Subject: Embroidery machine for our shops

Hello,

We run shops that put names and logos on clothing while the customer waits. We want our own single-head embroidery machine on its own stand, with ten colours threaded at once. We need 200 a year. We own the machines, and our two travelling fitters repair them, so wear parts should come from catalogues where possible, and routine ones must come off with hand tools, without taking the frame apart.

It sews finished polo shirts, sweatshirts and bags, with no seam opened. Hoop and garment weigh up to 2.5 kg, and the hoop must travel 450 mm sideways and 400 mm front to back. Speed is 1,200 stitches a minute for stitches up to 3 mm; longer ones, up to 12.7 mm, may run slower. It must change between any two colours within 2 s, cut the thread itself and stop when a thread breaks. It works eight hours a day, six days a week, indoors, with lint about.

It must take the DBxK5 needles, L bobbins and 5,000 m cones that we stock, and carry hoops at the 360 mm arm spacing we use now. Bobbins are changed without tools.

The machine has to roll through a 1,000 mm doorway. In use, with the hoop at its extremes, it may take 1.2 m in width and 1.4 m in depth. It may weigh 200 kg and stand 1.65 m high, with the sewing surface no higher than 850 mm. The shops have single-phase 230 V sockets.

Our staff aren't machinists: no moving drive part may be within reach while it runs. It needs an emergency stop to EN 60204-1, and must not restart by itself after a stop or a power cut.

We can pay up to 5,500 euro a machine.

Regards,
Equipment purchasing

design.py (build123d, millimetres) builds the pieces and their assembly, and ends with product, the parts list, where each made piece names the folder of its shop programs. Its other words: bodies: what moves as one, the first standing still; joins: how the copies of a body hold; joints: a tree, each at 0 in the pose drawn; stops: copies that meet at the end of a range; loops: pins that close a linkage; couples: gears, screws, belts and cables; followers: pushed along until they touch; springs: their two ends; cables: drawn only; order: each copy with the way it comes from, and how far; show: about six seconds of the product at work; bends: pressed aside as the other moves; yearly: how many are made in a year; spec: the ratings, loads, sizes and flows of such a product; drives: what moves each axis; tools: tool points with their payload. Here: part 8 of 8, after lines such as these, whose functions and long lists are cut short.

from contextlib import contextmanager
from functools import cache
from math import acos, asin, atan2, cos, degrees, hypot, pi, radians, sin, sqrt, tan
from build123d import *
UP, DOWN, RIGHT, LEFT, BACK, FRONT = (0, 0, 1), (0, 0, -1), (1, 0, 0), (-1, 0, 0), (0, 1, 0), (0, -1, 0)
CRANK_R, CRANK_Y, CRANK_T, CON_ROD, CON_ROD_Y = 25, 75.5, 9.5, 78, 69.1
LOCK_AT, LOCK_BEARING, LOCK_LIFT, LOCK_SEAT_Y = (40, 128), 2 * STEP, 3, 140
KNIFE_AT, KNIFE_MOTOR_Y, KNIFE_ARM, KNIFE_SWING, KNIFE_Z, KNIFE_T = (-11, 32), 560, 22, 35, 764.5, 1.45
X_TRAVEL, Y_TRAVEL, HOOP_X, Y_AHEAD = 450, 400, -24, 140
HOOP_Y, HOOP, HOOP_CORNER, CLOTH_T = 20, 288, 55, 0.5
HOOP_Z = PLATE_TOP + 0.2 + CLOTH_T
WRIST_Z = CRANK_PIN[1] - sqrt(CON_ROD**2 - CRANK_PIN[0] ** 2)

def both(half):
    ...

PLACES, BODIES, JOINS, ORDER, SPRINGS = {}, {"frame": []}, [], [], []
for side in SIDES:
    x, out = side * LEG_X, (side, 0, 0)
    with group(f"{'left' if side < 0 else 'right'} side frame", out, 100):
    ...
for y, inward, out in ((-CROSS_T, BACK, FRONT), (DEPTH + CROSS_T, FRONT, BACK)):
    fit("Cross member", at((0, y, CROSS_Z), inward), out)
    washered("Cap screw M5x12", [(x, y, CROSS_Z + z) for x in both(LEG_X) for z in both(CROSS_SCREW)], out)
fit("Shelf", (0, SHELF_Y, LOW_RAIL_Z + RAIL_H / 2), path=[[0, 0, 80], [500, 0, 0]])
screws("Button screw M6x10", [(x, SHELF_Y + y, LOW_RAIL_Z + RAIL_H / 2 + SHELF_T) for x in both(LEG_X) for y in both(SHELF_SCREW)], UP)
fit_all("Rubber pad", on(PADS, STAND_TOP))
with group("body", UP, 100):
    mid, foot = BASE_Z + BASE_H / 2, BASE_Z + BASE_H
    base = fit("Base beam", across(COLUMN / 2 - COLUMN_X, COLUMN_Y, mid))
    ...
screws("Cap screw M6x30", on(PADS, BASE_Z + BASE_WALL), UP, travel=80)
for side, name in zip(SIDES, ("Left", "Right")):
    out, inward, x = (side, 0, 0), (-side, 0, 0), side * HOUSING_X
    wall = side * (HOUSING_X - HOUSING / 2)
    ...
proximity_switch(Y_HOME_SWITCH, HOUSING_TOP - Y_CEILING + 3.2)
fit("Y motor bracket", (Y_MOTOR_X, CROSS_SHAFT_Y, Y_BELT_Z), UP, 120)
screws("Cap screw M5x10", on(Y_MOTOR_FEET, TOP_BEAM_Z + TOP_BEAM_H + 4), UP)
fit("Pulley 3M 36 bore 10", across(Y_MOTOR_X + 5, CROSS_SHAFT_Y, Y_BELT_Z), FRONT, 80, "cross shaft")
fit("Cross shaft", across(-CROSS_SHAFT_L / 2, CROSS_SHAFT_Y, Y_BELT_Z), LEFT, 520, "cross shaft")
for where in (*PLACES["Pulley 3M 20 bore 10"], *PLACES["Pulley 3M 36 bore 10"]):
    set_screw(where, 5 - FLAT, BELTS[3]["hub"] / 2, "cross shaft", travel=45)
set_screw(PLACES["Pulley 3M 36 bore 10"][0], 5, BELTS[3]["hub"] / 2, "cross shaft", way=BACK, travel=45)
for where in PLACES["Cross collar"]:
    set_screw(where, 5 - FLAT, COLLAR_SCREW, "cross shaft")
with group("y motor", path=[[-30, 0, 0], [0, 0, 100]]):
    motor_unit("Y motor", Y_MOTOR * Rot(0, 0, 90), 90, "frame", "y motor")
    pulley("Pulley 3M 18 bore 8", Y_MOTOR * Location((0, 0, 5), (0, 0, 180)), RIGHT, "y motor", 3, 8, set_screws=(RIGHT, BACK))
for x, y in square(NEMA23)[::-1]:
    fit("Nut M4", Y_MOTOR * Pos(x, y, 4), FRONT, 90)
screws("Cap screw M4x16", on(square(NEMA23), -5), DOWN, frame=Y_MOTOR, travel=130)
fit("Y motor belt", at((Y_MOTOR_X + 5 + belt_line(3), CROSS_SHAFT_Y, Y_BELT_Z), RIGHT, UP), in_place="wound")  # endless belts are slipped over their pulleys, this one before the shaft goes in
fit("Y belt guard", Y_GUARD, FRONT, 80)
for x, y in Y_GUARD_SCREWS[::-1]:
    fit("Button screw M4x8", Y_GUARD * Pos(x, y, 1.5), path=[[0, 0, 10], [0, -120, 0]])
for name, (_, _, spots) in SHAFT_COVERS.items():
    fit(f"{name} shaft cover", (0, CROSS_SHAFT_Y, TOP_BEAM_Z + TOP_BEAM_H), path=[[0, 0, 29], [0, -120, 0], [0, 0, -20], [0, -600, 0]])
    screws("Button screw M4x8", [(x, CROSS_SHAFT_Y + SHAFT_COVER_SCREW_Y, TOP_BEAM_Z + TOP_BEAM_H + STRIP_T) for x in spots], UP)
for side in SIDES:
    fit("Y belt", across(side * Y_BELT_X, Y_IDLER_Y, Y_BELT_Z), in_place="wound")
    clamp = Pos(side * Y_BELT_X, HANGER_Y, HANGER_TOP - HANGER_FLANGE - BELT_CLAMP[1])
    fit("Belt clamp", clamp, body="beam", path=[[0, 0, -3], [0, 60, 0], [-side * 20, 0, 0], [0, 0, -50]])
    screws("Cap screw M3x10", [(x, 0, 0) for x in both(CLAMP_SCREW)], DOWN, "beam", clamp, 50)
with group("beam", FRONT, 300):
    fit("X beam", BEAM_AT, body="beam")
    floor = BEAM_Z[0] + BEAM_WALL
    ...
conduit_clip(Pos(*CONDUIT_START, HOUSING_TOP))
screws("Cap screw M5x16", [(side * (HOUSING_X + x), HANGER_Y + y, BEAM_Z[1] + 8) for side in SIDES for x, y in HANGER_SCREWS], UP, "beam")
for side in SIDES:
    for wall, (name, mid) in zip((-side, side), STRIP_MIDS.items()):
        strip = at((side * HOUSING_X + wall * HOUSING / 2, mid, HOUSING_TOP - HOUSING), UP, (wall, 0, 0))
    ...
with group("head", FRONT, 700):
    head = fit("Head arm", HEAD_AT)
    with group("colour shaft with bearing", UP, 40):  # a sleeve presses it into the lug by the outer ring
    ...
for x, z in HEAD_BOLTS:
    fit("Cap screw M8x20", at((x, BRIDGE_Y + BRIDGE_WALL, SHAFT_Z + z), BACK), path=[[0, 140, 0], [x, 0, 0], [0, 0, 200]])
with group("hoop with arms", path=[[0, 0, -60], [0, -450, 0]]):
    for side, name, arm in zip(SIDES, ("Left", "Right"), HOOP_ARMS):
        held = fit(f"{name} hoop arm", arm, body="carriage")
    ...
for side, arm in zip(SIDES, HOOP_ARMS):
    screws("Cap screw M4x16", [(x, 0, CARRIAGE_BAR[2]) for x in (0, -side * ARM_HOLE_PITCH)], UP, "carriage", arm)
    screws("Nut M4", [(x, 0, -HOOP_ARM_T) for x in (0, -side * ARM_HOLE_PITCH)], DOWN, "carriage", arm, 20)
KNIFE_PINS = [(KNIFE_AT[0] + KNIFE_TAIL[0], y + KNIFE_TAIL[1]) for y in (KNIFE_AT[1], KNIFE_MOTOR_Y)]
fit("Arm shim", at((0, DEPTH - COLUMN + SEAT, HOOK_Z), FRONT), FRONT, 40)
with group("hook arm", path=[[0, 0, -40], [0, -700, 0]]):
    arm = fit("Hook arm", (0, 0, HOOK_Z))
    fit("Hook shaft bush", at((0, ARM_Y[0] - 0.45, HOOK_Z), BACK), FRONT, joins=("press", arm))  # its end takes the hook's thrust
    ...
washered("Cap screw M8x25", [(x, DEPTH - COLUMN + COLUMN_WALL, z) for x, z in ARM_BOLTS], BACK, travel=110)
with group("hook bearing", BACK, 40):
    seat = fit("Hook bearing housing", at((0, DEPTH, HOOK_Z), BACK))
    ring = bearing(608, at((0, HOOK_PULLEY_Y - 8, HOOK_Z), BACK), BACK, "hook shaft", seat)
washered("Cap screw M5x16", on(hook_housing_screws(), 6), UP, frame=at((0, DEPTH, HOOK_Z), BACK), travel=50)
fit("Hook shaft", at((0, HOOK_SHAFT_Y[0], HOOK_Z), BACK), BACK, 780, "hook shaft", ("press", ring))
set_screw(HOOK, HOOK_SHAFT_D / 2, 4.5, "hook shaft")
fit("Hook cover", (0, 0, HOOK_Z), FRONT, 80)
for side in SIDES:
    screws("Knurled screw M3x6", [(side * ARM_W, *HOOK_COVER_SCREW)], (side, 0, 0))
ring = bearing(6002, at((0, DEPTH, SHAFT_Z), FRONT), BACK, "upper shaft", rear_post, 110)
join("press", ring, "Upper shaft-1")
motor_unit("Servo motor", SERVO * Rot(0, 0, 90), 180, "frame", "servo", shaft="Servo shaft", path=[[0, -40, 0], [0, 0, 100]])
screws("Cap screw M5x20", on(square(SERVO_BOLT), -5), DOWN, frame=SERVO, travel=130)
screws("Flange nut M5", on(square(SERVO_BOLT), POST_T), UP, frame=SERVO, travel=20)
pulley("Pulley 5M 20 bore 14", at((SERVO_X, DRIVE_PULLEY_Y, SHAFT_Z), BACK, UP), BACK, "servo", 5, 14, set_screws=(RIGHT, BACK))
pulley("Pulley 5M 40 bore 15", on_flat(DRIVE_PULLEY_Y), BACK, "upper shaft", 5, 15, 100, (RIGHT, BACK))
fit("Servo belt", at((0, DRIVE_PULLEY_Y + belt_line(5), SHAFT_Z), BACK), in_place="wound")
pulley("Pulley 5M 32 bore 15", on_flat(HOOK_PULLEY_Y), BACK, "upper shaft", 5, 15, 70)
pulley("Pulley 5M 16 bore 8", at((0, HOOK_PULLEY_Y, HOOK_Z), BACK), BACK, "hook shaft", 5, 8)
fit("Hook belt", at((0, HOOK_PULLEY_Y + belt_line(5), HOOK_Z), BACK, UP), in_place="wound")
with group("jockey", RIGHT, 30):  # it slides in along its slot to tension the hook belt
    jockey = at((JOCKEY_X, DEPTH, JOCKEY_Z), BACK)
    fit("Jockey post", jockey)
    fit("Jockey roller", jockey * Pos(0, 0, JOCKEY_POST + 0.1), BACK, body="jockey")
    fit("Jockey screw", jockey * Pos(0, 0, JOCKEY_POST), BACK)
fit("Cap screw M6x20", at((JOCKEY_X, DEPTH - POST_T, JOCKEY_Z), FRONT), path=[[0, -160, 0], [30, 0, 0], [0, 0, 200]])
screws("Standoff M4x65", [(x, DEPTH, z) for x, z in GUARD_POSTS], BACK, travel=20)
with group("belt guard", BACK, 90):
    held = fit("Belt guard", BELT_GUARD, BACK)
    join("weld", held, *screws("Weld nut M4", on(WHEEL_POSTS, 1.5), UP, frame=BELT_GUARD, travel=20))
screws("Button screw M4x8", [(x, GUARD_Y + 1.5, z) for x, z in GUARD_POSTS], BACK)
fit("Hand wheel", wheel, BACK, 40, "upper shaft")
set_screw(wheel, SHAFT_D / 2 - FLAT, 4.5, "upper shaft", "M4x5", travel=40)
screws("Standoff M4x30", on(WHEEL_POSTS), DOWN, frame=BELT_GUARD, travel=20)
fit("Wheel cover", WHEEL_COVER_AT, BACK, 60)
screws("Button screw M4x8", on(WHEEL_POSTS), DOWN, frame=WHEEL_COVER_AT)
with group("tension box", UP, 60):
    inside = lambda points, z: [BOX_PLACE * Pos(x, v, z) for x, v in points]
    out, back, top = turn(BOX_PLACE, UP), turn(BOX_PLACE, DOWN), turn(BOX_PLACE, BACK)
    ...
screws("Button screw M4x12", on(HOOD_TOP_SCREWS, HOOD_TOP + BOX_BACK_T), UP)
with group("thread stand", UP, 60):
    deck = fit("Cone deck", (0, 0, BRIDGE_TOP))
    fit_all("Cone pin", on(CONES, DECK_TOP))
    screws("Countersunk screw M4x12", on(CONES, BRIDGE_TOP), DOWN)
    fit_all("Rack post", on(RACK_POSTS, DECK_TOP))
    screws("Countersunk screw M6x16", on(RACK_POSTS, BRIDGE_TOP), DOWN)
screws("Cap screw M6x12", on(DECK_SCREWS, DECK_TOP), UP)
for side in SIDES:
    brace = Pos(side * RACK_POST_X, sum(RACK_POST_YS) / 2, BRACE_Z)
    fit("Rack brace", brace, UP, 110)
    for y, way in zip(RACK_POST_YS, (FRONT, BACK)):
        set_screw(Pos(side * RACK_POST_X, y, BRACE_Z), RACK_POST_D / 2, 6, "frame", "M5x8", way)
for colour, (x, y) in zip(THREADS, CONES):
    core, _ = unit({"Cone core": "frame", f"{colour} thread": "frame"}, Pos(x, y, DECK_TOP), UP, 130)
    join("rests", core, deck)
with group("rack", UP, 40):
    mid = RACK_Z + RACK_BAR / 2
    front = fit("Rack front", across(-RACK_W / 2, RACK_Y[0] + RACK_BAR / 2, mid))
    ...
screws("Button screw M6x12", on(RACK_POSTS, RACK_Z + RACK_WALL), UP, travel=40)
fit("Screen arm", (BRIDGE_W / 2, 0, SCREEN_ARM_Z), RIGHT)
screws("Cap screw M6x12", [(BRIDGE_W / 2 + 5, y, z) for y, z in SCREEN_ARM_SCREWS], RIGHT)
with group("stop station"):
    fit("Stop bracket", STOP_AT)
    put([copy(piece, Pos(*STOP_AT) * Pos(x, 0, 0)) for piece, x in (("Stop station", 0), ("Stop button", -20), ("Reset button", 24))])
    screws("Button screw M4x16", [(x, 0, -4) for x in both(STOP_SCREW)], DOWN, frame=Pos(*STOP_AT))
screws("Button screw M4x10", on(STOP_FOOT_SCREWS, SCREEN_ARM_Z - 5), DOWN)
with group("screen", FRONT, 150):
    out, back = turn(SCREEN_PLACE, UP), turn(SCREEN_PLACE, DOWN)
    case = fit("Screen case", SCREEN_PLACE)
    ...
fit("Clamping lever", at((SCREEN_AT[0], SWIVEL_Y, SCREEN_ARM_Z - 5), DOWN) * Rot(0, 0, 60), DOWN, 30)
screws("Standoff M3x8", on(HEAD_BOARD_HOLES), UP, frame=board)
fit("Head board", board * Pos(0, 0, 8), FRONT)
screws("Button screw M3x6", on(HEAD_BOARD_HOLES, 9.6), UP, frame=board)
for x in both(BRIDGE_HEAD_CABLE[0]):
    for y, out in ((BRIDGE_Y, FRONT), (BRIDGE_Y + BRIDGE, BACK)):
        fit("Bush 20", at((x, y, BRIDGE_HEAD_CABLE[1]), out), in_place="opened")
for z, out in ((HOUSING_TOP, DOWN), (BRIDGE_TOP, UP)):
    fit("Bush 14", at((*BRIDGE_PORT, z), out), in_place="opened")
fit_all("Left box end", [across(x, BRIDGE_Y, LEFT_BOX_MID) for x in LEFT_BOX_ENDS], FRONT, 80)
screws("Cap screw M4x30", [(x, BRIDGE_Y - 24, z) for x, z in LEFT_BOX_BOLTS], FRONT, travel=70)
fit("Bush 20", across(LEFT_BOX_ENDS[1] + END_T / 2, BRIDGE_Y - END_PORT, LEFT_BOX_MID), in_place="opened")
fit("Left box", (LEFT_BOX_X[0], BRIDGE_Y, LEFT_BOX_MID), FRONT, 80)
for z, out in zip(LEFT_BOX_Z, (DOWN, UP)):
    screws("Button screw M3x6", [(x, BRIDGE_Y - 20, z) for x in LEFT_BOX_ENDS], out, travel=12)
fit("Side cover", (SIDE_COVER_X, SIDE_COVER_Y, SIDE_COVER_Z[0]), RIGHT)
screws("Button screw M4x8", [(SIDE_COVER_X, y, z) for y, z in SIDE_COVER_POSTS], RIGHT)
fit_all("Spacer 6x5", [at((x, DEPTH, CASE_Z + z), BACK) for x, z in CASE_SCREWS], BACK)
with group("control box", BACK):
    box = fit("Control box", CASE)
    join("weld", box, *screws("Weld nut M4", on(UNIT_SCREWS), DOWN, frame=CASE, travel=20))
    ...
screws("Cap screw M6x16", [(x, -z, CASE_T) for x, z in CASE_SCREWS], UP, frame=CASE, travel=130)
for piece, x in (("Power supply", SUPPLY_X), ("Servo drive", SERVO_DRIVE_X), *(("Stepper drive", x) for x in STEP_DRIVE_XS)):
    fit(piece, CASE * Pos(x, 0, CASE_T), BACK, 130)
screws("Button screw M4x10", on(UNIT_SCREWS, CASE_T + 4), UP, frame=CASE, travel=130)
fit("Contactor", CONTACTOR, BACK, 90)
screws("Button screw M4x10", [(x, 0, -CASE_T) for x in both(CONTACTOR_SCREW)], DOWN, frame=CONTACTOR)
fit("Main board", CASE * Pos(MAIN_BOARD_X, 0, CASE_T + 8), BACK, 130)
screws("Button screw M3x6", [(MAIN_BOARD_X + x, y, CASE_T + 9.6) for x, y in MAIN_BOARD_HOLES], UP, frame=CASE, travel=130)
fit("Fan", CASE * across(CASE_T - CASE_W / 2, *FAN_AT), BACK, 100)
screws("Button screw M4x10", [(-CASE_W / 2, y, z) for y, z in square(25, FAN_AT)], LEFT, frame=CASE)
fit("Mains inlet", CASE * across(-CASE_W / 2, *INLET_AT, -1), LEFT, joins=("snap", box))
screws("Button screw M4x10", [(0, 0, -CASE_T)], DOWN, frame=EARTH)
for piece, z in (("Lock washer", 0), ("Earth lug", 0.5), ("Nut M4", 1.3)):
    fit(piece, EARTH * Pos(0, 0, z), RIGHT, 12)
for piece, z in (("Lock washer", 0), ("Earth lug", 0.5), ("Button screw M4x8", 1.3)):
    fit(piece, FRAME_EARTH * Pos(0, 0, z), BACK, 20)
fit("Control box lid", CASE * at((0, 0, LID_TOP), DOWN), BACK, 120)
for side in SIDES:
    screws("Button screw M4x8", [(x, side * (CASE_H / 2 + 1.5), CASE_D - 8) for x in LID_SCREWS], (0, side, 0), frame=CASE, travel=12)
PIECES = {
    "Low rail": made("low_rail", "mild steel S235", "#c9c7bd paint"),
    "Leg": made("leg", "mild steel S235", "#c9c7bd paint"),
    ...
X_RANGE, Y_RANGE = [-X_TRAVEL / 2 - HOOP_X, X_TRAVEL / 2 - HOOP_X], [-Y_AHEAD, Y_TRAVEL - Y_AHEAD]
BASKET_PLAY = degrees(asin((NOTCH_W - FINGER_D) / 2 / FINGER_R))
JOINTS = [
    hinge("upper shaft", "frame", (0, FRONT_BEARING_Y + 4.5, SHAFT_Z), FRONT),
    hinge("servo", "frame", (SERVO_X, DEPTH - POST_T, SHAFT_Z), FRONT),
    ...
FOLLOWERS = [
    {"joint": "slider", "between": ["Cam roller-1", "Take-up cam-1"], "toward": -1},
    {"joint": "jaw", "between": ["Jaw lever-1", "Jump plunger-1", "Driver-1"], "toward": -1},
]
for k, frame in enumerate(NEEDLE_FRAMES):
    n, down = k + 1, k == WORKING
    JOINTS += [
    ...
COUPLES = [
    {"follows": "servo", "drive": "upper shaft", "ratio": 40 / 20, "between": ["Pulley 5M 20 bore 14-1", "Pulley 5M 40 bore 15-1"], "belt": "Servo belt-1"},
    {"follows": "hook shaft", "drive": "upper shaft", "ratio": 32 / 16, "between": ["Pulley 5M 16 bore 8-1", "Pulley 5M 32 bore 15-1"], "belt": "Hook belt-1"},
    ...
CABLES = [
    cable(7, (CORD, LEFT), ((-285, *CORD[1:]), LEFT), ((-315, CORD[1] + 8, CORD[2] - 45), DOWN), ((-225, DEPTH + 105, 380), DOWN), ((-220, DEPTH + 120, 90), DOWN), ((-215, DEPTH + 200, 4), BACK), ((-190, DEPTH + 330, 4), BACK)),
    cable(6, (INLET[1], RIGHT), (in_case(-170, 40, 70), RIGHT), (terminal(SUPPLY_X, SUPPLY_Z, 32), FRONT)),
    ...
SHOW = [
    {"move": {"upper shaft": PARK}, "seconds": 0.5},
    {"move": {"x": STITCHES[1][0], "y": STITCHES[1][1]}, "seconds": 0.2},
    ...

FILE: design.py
product = {
    "name": "Single-head embroidery machine with a ten-needle turret head",
    "yearly": 200,
    "pieces": PIECES,
    "bodies": BODIES,
    "joins": JOINS,
    "joints": JOINTS,
    "loops": [
        {"between": ["connecting rod", "driver"], "at": (0, CON_ROD_Y + 3, WRIST_Z), "axis": BACK},
        {"between": ["knife link", "knife"], "at": (*KNIFE_PINS[0], KNIFE_Z + 0.6), "axis": UP},
    ],
    "couples": COUPLES,
    "followers": FOLLOWERS,
    "springs": SPRINGS,
    "bends": [["Fixed knife-1", "Moving knife-1"]],
    "stops": [
        {"joint": "lock", "at": LOCK_LIFT, "between": ["Lock lever-1", "Dowel 4x22-1"]},
        *[{"joint": "basket", "at": end, "between": ["Hook basket-1", "Hook finger-1"]} for end in both(BASKET_PLAY)],
        {"joint": "y", "at": Y_RANGE[0], "between": ["Hanger-1", "Y buffer-1"]},
        {"joint": "y", "at": Y_RANGE[1], "between": ["Hanger-1", "Rear buffer-1"]},
        {"joint": "x", "at": X_RANGE[0], "between": ["Slide-1", "X buffer-1"]},
        {"joint": "x", "at": X_RANGE[1], "between": ["Slide-2", "X buffer-2"]},
    ],
    "drives": [
        {"joint": "upper shaft", "by": ["Servo motor-1", "Servo shaft-1"], "rated": 2.5, "peak": 7.6, "speed": 7200, "brake": False},
        {"joint": "turret", "by": ["Colour motor-1", "Colour motor shaft-1"], "rated": 1.2, "peak": 2.4, "speed": 120, "brake": False},
        {"joint": "lock", "by": ["Lock solenoid-1", "Lock solenoid shaft-1"], "rated": 0.15, "peak": 0.3, "speed": 200, "brake": False},
        {"joint": "knife crank", "by": ["Trimmer motor-1", "Trimmer motor shaft-1"], "rated": 0.2, "peak": 0.42, "speed": 600, "brake": False},
        {"joint": "jump", "by": ["Jump solenoid-1", "Jump plunger-1"], "rated": 5, "peak": 8, "speed": 400, "brake": False},
        {"joint": "wiper", "by": ["Wiper solenoid-1", "Wiper solenoid shaft-1"], "rated": 0.15, "peak": 0.3, "speed": 200, "brake": False},
        {"joint": "picker", "by": ["Picker solenoid-1", "Picker plunger-1"], "rated": 2, "peak": 3, "speed": 200, "brake": False},
        {"joint": "y", "by": ["Y motor-1", "Y motor shaft-1"], "rated": 280, "peak": 420, "speed": 400, "brake": False},  # its drive is set to the 2 N m that the motor's belt bears
        {"joint": "x", "by": ["X motor-1", "X motor shaft-1"], "rated": 95, "peak": 190, "speed": 400, "brake": False},
    ],
    "tools": [{"on": "Inner hoop-1", "at": (HOOP_X, HOOP_Y, HOOP_Z), "payload_kg": 2.5}],
    "cables": CABLES,
    "order": ORDER,
    "show": SHOW,
    "spec": {"grams": 175000, "volts": 230, "watts": 500},
}
